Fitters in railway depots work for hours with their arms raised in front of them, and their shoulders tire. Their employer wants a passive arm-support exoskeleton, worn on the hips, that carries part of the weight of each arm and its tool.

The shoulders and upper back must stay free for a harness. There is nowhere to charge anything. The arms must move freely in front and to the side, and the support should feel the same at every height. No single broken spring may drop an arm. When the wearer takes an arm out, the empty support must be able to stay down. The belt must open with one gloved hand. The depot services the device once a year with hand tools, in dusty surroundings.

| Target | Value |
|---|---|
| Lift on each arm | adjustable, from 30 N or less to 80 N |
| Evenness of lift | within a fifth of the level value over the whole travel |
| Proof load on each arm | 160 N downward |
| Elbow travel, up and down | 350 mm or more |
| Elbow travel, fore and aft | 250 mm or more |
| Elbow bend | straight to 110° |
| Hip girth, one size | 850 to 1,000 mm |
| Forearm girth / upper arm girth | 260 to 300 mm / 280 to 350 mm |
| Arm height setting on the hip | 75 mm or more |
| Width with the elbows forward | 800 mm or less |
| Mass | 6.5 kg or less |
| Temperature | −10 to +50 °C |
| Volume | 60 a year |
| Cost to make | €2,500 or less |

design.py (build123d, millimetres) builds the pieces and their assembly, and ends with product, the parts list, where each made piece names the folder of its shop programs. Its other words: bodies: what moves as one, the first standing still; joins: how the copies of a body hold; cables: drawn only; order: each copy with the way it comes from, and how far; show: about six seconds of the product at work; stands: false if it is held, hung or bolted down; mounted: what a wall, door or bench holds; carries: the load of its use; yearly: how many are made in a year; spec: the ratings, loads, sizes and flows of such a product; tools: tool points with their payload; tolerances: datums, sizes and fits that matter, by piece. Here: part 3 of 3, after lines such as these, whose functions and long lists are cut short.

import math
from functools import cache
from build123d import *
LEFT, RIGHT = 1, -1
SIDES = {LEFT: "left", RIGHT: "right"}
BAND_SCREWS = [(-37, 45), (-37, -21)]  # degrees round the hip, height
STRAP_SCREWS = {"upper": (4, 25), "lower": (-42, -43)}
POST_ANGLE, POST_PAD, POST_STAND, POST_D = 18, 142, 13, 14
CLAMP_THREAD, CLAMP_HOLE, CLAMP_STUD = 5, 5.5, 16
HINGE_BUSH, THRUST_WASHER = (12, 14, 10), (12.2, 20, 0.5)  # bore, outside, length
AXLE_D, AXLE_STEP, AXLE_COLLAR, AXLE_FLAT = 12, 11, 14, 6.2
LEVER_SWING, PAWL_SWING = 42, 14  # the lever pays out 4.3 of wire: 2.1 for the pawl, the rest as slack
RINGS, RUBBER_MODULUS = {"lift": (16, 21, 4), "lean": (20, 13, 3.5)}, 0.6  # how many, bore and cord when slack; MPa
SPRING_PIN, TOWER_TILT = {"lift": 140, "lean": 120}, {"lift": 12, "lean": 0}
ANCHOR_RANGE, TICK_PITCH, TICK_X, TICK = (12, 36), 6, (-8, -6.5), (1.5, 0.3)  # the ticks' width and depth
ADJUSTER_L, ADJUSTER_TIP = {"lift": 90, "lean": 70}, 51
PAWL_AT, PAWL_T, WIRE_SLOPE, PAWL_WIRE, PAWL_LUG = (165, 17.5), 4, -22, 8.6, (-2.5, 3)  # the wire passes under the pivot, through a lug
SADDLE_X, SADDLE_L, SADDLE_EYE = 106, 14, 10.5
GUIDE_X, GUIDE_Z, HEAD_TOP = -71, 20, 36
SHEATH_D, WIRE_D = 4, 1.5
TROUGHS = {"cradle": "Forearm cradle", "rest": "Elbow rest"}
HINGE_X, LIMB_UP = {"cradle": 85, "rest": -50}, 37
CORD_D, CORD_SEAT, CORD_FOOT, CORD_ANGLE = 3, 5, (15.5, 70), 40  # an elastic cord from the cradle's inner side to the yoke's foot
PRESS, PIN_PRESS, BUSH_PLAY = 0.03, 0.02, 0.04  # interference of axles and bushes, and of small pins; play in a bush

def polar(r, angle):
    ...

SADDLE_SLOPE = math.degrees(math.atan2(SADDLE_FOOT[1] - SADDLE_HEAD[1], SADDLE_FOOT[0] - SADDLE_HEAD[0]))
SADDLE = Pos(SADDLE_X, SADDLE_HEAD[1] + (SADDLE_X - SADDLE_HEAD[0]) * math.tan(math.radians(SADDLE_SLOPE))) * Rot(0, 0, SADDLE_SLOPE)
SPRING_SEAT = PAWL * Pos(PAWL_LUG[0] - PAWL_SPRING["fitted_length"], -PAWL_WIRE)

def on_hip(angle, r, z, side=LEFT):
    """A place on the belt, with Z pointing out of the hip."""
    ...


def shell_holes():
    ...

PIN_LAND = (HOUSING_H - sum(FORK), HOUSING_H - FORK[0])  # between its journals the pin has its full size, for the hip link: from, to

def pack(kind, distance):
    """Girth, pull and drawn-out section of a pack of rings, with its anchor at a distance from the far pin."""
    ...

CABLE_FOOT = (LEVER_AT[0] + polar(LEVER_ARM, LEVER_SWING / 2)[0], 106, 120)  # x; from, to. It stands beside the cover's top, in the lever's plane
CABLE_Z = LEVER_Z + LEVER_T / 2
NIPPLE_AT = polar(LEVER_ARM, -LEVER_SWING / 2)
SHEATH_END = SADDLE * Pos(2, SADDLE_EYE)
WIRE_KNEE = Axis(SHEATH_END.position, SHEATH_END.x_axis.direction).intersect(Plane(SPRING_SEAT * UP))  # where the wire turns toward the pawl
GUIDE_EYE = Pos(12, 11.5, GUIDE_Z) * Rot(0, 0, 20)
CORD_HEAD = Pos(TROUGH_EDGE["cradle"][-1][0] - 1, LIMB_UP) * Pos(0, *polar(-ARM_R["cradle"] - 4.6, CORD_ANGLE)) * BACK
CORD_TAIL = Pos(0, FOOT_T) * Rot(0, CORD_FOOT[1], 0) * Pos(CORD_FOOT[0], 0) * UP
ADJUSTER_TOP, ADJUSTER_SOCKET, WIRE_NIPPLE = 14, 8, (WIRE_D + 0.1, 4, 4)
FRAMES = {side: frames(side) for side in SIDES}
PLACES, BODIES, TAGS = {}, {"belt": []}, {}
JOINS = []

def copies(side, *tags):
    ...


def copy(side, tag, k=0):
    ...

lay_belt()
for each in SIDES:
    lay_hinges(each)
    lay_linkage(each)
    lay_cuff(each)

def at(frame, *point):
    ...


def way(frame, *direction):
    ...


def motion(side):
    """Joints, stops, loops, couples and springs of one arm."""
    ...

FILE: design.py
def cables(side):
    """The lock-out's sheath and wire rope, and the elastic cord, with bonded ferrules, that draws the empty cradle down.
    The sheath's ferrules are bonded in their sockets, and the pawl's spring presses them home. It is 415 long and needs 395 at most, with the link right down."""
    f = FRAMES[side]
    on = lambda body, point, direction, place=Location(): [f"{SIDES[side]} {body}", at(f[body] * place, *point), way(f[body] * place, *direction)]
    x, low, high = CABLE_FOOT
    eye = Pos(GUIDE_X, HEAD_TOP, (side - 1) * GUIDE_Z) * GUIDE_EYE
    sheath = [on("upright", (x, high + ADJUSTER_TOP - ADJUSTER_SOCKET, side * CABLE_Z), (0, 1, 0)), on("upright", (x, high + ADJUSTER_TOP + 2, side * CABLE_Z), (0, 1, 0)),
              on("upright", (8, 180, side * 28), (-0.9, 1, 0)), on("upright", (-48, 217, side * 26), (-1, 0.55, 0)), on("head", (-103, 16, side * 25), (0.1, 1, -side * 0.1)),
              on("head", (0, 0, 0), (1, 0, 0), eye), on("head", (-15, 53, side * 14), (1, -0.1, -side * 0.1)), on("forward link", (45, 41, side * 6), (1, -0.3, -side * 0.15)),
              on("forward link", (-SADDLE_L, 0, 0), (1, 0, 0), SHEATH_END), on("forward link", (0, 0, 0), (1, 0, 0), SHEATH_END)]
    wire = [on("lock lever", NIPPLE_AT, (0, 1, 0)), *sheath, on("forward link", tuple(WIRE_KNEE), polar(1, (SADDLE_SLOPE + WIRE_SLOPE) / 2)),
            on("forward link", (0, 0), (1, 0, 0), SPRING_SEAT), on("pawl", (PAWL_LUG[1] + WIRE_NIPPLE[2], -PAWL_WIRE), (1, 0, 0))]
    head, tail = CORD_HEAD.position, CORD_TAIL.position
    cord = [on("cradle", (head.X + 3, head.Y, -side * head.Z), (-1, 0, 0)), on("yoke", (tail.X + 6, 40, side * 24), (-0.2, -1, -side * 0.4)),
            on("yoke", (tail.X, tail.Y - 3, -side * tail.Z), (0, -1, 0))]
    return [{"d": SHEATH_D, "finish": "black plastic", "through": sheath}, {"d": WIRE_D, "finish": "stainless steel", "through": wire},
            {"d": CORD_D, "finish": "black rubber", "through": cord}]


def step(names, direction=None, travel=40):
    names = [names] if isinstance(names, str) else names
    return {"put": names, **({"from": direction, "travel": travel} if direction else {})}

def arm_order(side):
    f, n = FRAMES[side], lambda name: f"{SIDES[side]} {name}"
    c, all_of = lambda tag, k=0: copy(side, tag, k), lambda *tags: copies(side, *tags)
    out, up, down = [way(f["base"], 0, 0, 1), way(f["base"], 0, 0, -1)], [0, 0, 1], [0, 0, -1]
    pairs = lambda *tags: [step(all_of(*tags)[k::2], out[k]) for k in (0, 1)]
    group = lambda name, *steps: {"group": n(name), "steps": list(steps)}
    built = lambda name, direction=None, travel=60: step("@" + n(name), direction, travel)
    plate = lambda tag, k, axes: group(f"{tag.lower()} {k + 1}", step(c(tag, k)), *[step(c(f"{axis} bushes", k), out[1 - k]) for axis in axes])

    def spring(kind, bracket):
        up, down = (way(f[f"{kind} screw"], 0, y, 0) for y in (1, -1))
        return [step(all_of(f"{bracket} axles"), out[0], 60), step(c(f"{kind} slider"), out[0]), step(all_of(f"{kind} bearing"), down), step(c(f"{kind} screw"), down, 110),
                step(c(f"{kind} washer"), up), step(c(f"{kind} nut"), up), step(c(f"{kind} knob"), down), step(c(f"{kind} straps"), out[0]),
                step(c(f"{kind} spool"), out[1]), step(c(f"{kind} spool screws"), out[0]), step(c(f"{kind.capitalize()} pin"), out[1]), step(c(f"{kind} spring"), out[1]),
                step(c(f"{kind} straps", 1), out[1]), step(c(f"{kind} spool screws", 1), out[1])]

    link_up, forward, upward, inward = way(f["forward link"], 0, 1, 0), way(f["upright"], 1, 0, 0), way(f["upright"], 0, 1, 0), out[side == RIGHT]
    cuff_out, saddle_up = way(f["cuff"], 0, 0, -side), way(f["forward link"] * SADDLE, 0, 1, 0)
    cuff_in, link_down = [-v for v in cuff_out], [-v for v in link_up]
    bushes = lambda joint, near, far: [step(c(f"{joint} bushes"), near), step(c(f"{joint} bushes", 1), far)]
    aside = lambda angle: way(f["hip link"], *polar(1, side * angle), 0)  # between the stop pads
    close = lambda joint, direction: [step(c(f"{joint} washer"), direction), step(c(f"{joint} screw"), direction)]
    soft = lambda kind: [{"put": [c(f"{kind} {tag}")], "in_place": "threaded"} for tag in ("pad", "strap", "closure")]
    hinge = lambda kind: [built(kind, way(f["cuff"], HINGE_X[kind] / abs(HINGE_X[kind]), 0, 0)), step(c(f"{kind} sleeve"), cuff_out), step(c(f"{kind} screw"), cuff_out, 50)]
    return [
        *[plate("Link plate", k, ["A4"]) for k in (0, 1)],
        *[plate("Slim member", k, ["A3 rear", "top rear"]) for k in (0, 1)],
        *[plate("Upright plate", k, ["A3", "top"]) for k in (0, 1)],
        group("tip", step(c("Tip block")), *bushes("swivel", link_up, link_down), step(c("Swivel stop"), link_up)),
        group("pawl", step(c("Pawl hub")), *pairs("Lock pawl")),
        group("head", step(c("Head bracket")), *spring("lift", "head"), built("link plate 1", out[0]), built("pawl", link_up), step(all_of("Link spacer"), out[1]),
              step(c("Lift buffer"), out[1]), built("tip", out[1]), built("link plate 2", out[1]), *pairs("Link screw"), step(c("Pawl spring"), way(f["pawl"], -1, 0, 0), 20),
              step(c("Cable saddle"), saddle_up), step(all_of("saddle screws"), saddle_up), step(c("Wire nipple"), way(f["pawl"], 1, 0, 0), 20)),
        group("cover", step(c("cover")), *pairs("Cover insert"), step(c("Fold pad"), forward), step(c("cable insert"), upward), step(c("Cable adjuster"), upward),
              step(c("lever insert"), inward), step(all_of("Plunger case", "Plunger ball"), inward), *[step(c(tag), inward) for tag in ("Lock lever", "Friction washer", "lever screw")]),
        group("hip link", step(c("Hip link")), step(all_of("Stop pin"), up), step(all_of("Stop pad"), up), step(all_of("Thrust washer")[::2], down), step(all_of("Thrust washer")[1::2], up)),
        group("carriage", step(c("carriage")), *bushes("A1", down, up), step(c("Clamp lever"), way(f["carriage"], side, 0, 0))),
        group("yoke", step(c("yoke")), *bushes("tilt", cuff_in, cuff_out), step(c("swivel pin"), link_up)),
        *[group(kind, step(c(kind)), step(c(f"{kind} insert"), cuff_out), *soft(kind)) for kind in TROUGHS],
        group("cuff", step(c("bar")), *bushes("cradle", cuff_in, cuff_out), *bushes("rest", cuff_in, cuff_out), step(c("tilt pin"), cuff_in), *hinge("cradle"), *hinge("rest"),
              built("yoke", cuff_out), *close("tilt", cuff_out)),
        group("arm", step(c("Base bracket")), *bushes("A2", down, up), *spring("lean", "base"), step(c("guard screw"), way(f["base"], 1, 0, 0)),
              built("slim member 1", out[0]), step(all_of("ties"), out[1]), step(c("tie buffer"), out[1]), built("head", out[1]), built("slim member 2", out[1]),
              *pairs("slim members axle screws", "tie screws"), built("upright plate 1", out[0]), step(all_of("Upright spacer"), out[1], 60), built("upright plate 2", out[1]),
              *pairs("upright axle screws", "Upright screw"), built("cover", forward), *pairs("cover screws"), step(c("guide"), up), step(c("guide screw"), up),
              built("hip link", aside(120)), step(c("Hinge pin", 1), up, 70), built("carriage", aside(140)), step(c("Hinge pin"), up, 70), built("cuff", link_up), *close("swivel", link_down))]


def belt_order():
    back, front, up = [0, 1, 0], [0, -1, 0], [0, 0, 1]
    hip = lambda side, angle, sign=1: way(on_hip(angle, 0, 0, side), 0, 0, sign)
    steps = [*[{"group": f"{name} shell", "steps": [step(copy(side, "shell")), step(copies(side, "bridge inserts"), back)]} for side, name in SIDES.items()],
             step(copy(0, "Rear bridge")), step(copy(0, "Lumbar pad"), front)]
    for side, name in SIDES.items():
        c = lambda tag, k=0: copy(side, tag, k)
        steps += [step(f"@{name} shell", front), step(copies(side, "Bridge screw"), back), step(c("Post lug"), hip(side, POST_ANGLE)),
                  step(copies(side, "Lug screw")[:2], hip(side, POST_ANGLE, -1)), step(c("Hip post"), up), step(c("Post screw"), [0, 0, -1]),
                  step(f"@{name} arm", up, 180), step(c("Post lug", 1), up), step(c("Post screw", 1), up), step(copies(side, "Lug screw")[2:], hip(side, POST_ANGLE, -1))]
    steps += [{"put": copies(side, tag), "in_place": "threaded"} for tag in ("band", "liner") for side in SIDES]
    steps.append(step([copy(0, "Buckle socket"), copy(0, "Buckle plug")], front))
    steps.append(step([copy(0, "Buckle socket", 1), copy(0, "Buckle plug", 1)], front))
    for side in SIDES:
        c = lambda tag, k=0: copy(side, tag, k)
        upper, lower = (hip(side, angle) for angle, _ in STRAP_SCREWS.values())
        steps += [*[step(c("T-nut", k), hip(side, angle, -1)) for k, (angle, _) in enumerate(shell_holes())], step(copies(side, "Belt screw"), hip(side, BAND_SCREWS[0][0])),
                  {"put": copies(side, "belt straps"), "in_place": "threaded"}, step(c("upper strap screw"), upper), step(c("Strap washer"), lower), step(c("lower strap screw"), lower)]
    return steps


def made(material, finish, *names):
    return {name: {"folder": name.lower().replace(" ", "_"), "material": material, "finish": finish} for name in names}


def pair(*names):
    return [f"{name} {side}" for name in names for side in SIDES.values()]


def pack_name(kind):
    """What a pack is ordered by: its rings' slack size, and its pull at two girths."""
    (count, bore, cord), tests = RINGS[kind], [pack(kind, SPRING_PIN[kind] - y) for y in ANCHOR_RANGE[::-1]]
    pulls = " and ".join(f"{round(pull, -1):.0f} N at {girth:.0f} round" for girth, pull, _ in tests)
    return f"pack of {count} natural-rubber tension rings {bore} x {cord}, 50 Shore A, {pulls}"


def arms(moves):
    return {f"{side} {joint}": value for side in SIDES.values() for joint, value in moves.items()}


BLACK, BRIGHT = {"finish": "blackened steel"}, {"finish": "stainless steel"}
BUCKLE = {"bought": "side-release buckle with ladder lock for 25 mm webbing", "material": "acetal (POM)", "finish": "black plastic", "grams": 5}
PLUNGER_UNIT = {"bought": "ball spring plunger 6 x 7, plain case, 6 to 12 N", "material": "stainless steel 303", **BRIGHT}
THRUST_UNIT = {"bought": "thrust ball bearing F5-12M, 5 x 12 x 4", "material": "bearing steel 100Cr6", **BRIGHT, "grams": 1}
LINED = {"material": "phosphor bronze", "finish": "dark grey plastic"}
RUBBER = {"material": "TPU", "finish": "black rubber"}
MOTION = [motion(side) for side in SIDES]

# There is no supply, motor, board or sensor. The one cable of each arm works its lock-out.
product = {
    "name": "Passive arm-support exoskeleton, worn on the hips",
    "yearly": 60,
    "pieces": {
        **made("PA12", "black plastic", *pair("Hip shell", "Cable guide", "Cuff yoke", "Side bar", "Forearm cradle", "Elbow rest", "Spring cover"),
               "Tower guard", "Lock lever", "Cable saddle", "Pawl hub"),
        **made("PA12", "white plastic", "Adjusting knob"),
        **made("foam", "black fabric", *pair("Belt liner"), "Lumbar pad", "Cradle pad", "Rest pad"),
        **made("fabric", "black fabric", *pair("Belt band", "Upper strap", "Lower strap"), "Cradle strap", "Rest strap", "Strap closure"),
        **made("rubber NR", "black rubber", "Fold pad"),
        **made("aluminium 6061-T6", "aluminium", *pair("Carriage", "Link plate"), "Upright plate", "Tip block", "Spool", "Upright spacer"),
        **made("aluminium 6061-T6", "black anodised", "Post lug"),
        **made("aluminium 7075-T6", "aluminium", "Hip link", "Base bracket", "Head bracket", *pair("Slim member")),
        **made("aluminium 7075-T6", "black anodised", "Hip post", "Rear bridge"),
        # Bar as sold, quenched and tempered; the pawls are cut from sheet and hardened
        **made("stainless steel 420", "stainless steel", "Hinge pin", "Base axle", "Head axle", "Short axle", "Lift axle", "Link spacer", "Swivel pin", "Lock pawl"),
        **made("stainless steel 303", "stainless steel", "Lean pin", "Lift pin", "Tilt pin", "Hinge sleeve"),
        **made("stainless steel 304", "stainless steel", "Pawl spring"),
        **made("stainless spring steel 301", "stainless steel", "Lean strap", "Lift strap"),
        **made("phosphor bronze", "bronze", "Anchor slider"),
        **{f"{kind.capitalize()} spring {side}": {"bought": f"{pack_name(kind)}, {side}", "material": "rubber NR", "finish": "black rubber"} for kind in RINGS for side in SIDES.values()},
        "Buckle socket": BUCKLE, "Buckle plug": BUCKLE,
        "Clamp lever": {"bought": f"adjustable clamping lever M5 x {CLAMP_STUD}, 40 long", "material": "zinc", "finish": "aluminium", "grams": 24,
                        "threads": [{"male": True, "d": 5, "pitch": 0.8, "from": [0, 0, 0], "to": [0, 0, -CLAMP_STUD]}]},
        "T-nut": {"bought": "T-nut M5 x 7", "material": "stainless steel 304", **BRIGHT, "threads": [{"male": False, "d": 5, "pitch": 0.8, "from": [0, 0, 1], "to": [0, 0, -7]}]},
        "Cuff bush": {"bought": "flanged polymer plain bush 12 x 14 x 7", "material": "acetal (POM)", "finish": "dark grey plastic"},
        "Pivot bush": {"bought": "flanged PTFE-lined plain bush 8 x 10 x 5.5, ISO 3547", **LINED},
        "Hinge bush": {"bought": "PTFE-lined plain bush 12 x 14 x 10, ISO 3547", **LINED},
        "Thrust washer": {"bought": "PTFE thrust washer 12.2 x 20 x 0.5", "material": "PTFE", "finish": "white plastic"},
        "Thrust bearing fixed": THRUST_UNIT, "Thrust bearing turning": THRUST_UNIT, "Plunger case": PLUNGER_UNIT, "Plunger ball": PLUNGER_UNIT,
        "Cable adjuster": {"bought": "Bowden cable adjuster M5 with lock nut", "material": "brass C360", **BLACK,
                           "threads": [{"male": True, "d": 5, "pitch": 0.8, "from": [0, 0, 0], "to": [0, 0, -12]}]},
        "Wire nipple": {"bought": "crimped end stop for 1.5 mm wire rope", "material": "copper", **BRIGHT},
        "Lift buffer": {"bought": "polyurethane buffer sleeve 7.8 x 20 x 13", **RUBBER},
        "Buffer": {"bought": "polyurethane buffer sleeve 7.8 x 12 x 13", **RUBBER},
        "Stop pad": {"bought": "polyurethane buffer sleeve 5.8 x 12 x 6", **RUBBER},
        "Friction washer": {"bought": "wave spring washer 4.3 x 9, free height 1.3, 40 N/mm", "material": "spring steel", **BLACK},
        **{name: {"bought": "mudguard washer 5.3 x 18 x 1.2", "material": "stainless steel 304", **finish} for name, finish in (("Strap washer", BRIGHT), ("Cuff washer", BLACK))},
        **{name: {"bought": size} for name, size in (
            *[(f"{kind.capitalize()} adjusting screw", f"ISO4017 M5x{length}") for kind, length in ADJUSTER_L.items()],
            ("Stop pin", "ISO2338 6x18"), ("Swivel stop", "ISO2338 4x16"), ("Lock nut", "ISO7040 M5"), ("Long insert", "INSERT M5x8"),
            ("Short insert", "INSERT M4x6"), ("Cover insert", "INSERT M3x4"), ("Washer", "ISO7089 M5"))},
        **{name: {"bought": size, **BRIGHT} for name, size in (
            ("Belt screw", "ISO7380 M5x8"), ("Bright screw", "ISO7380 M5x10"), ("Trough screw, thread lock", "ISO7380 M5x35"), ("Cuff screw, thread lock", "ISO7380 M5x10"))},
        **{name: {"bought": size, **BLACK} for name, size in (
            ("Bridge screw", "ISO7380 M5x12"), ("Black screw", "ISO7380 M5x10"), ("Axle screw, thread lock", "ISO7380 M5x10"),
            ("Upright screw, thread lock", "ISO7380 M4x12"), ("Lever screw, thread lock", "ISO7380 M4x10"),
            ("Small screw, thread lock", "ISO7380 M3x8"), ("Link screw, thread lock", "ISO10642 M4x12"), ("Lug screw, thread lock", "ISO10642 M4x16"),
            ("Post screw, thread lock", "ISO10642 M6x20"))}},
    "bodies": BODIES,
    "joins": JOINS,
    "tolerances": {name: {"features": [{"at": [d / 2, 0, z], "size": "js6"}]} for name, d, z in (
        *[(f"{axle} axle", AXLE_D + PRESS, 0) for axle in ("Base", "Head", "Short", "Lift")], ("Hinge pin", HINGE_BUSH[0], sum(PIN_LAND) / 2))},
    **{key: [item for arm in MOTION for item in arm[key]] for key in MOTION[0]},
    "cables": [cable for side in SIDES for cable in cables(side)],
    "order": [*arm_order(LEFT), *arm_order(RIGHT), *belt_order()],
    "show": [{"move": arms({"lift": -25, "lean": 8, "cuff tilt": 5, "cradle hinge": -6, "rest hinge": 8}), "seconds": 1.2},
             {"move": arms({"lift": 58, "lean": -20, "cuff tilt": -15, "cradle hinge": -16, "rest hinge": 26, "base swivel": 15}), "seconds": 1.8},
             {"move": arms({"lift": 30, "lean": -10, "cuff tilt": -40, "cradle hinge": -36, "rest hinge": 62, "base swivel": 55, "hip hinge": -20, "cuff swivel": 20}), "seconds": 1.6},
             {"move": arms({"lift": 0, "lean": 0, "cuff tilt": 0, "cradle hinge": 0, "rest hinge": 0, "base swivel": 0, "hip hinge": 0, "cuff swivel": 0}), "seconds": 1.4},
             {"move": arms({"lock lever": LEVER_SWING}), "seconds": 0.4}],
    # The arm lies in both troughs, and the free hinges lead its load through the tilt axis
    "tools": [{"on": copy(side, "bar"), "at": at(FRAMES[side]["cuff"], 0, 0), "payload_kg": 8} for side in SIDES],
    "carries": [{"on": copies(side, *TROUGHS), "newtons": 80} for side in SIDES],
    "stands": False,
    "mounted": [copy(side, "shell") for side in SIDES],  # the wearer's pelvis holds them
    "spec": {"grams": 5900, "celsius": [-10, 50], "loads": [{"on": copy(side, "cradle"), "newtons": 160, "way": [0, 0, -1]} for side in SIDES]},
}
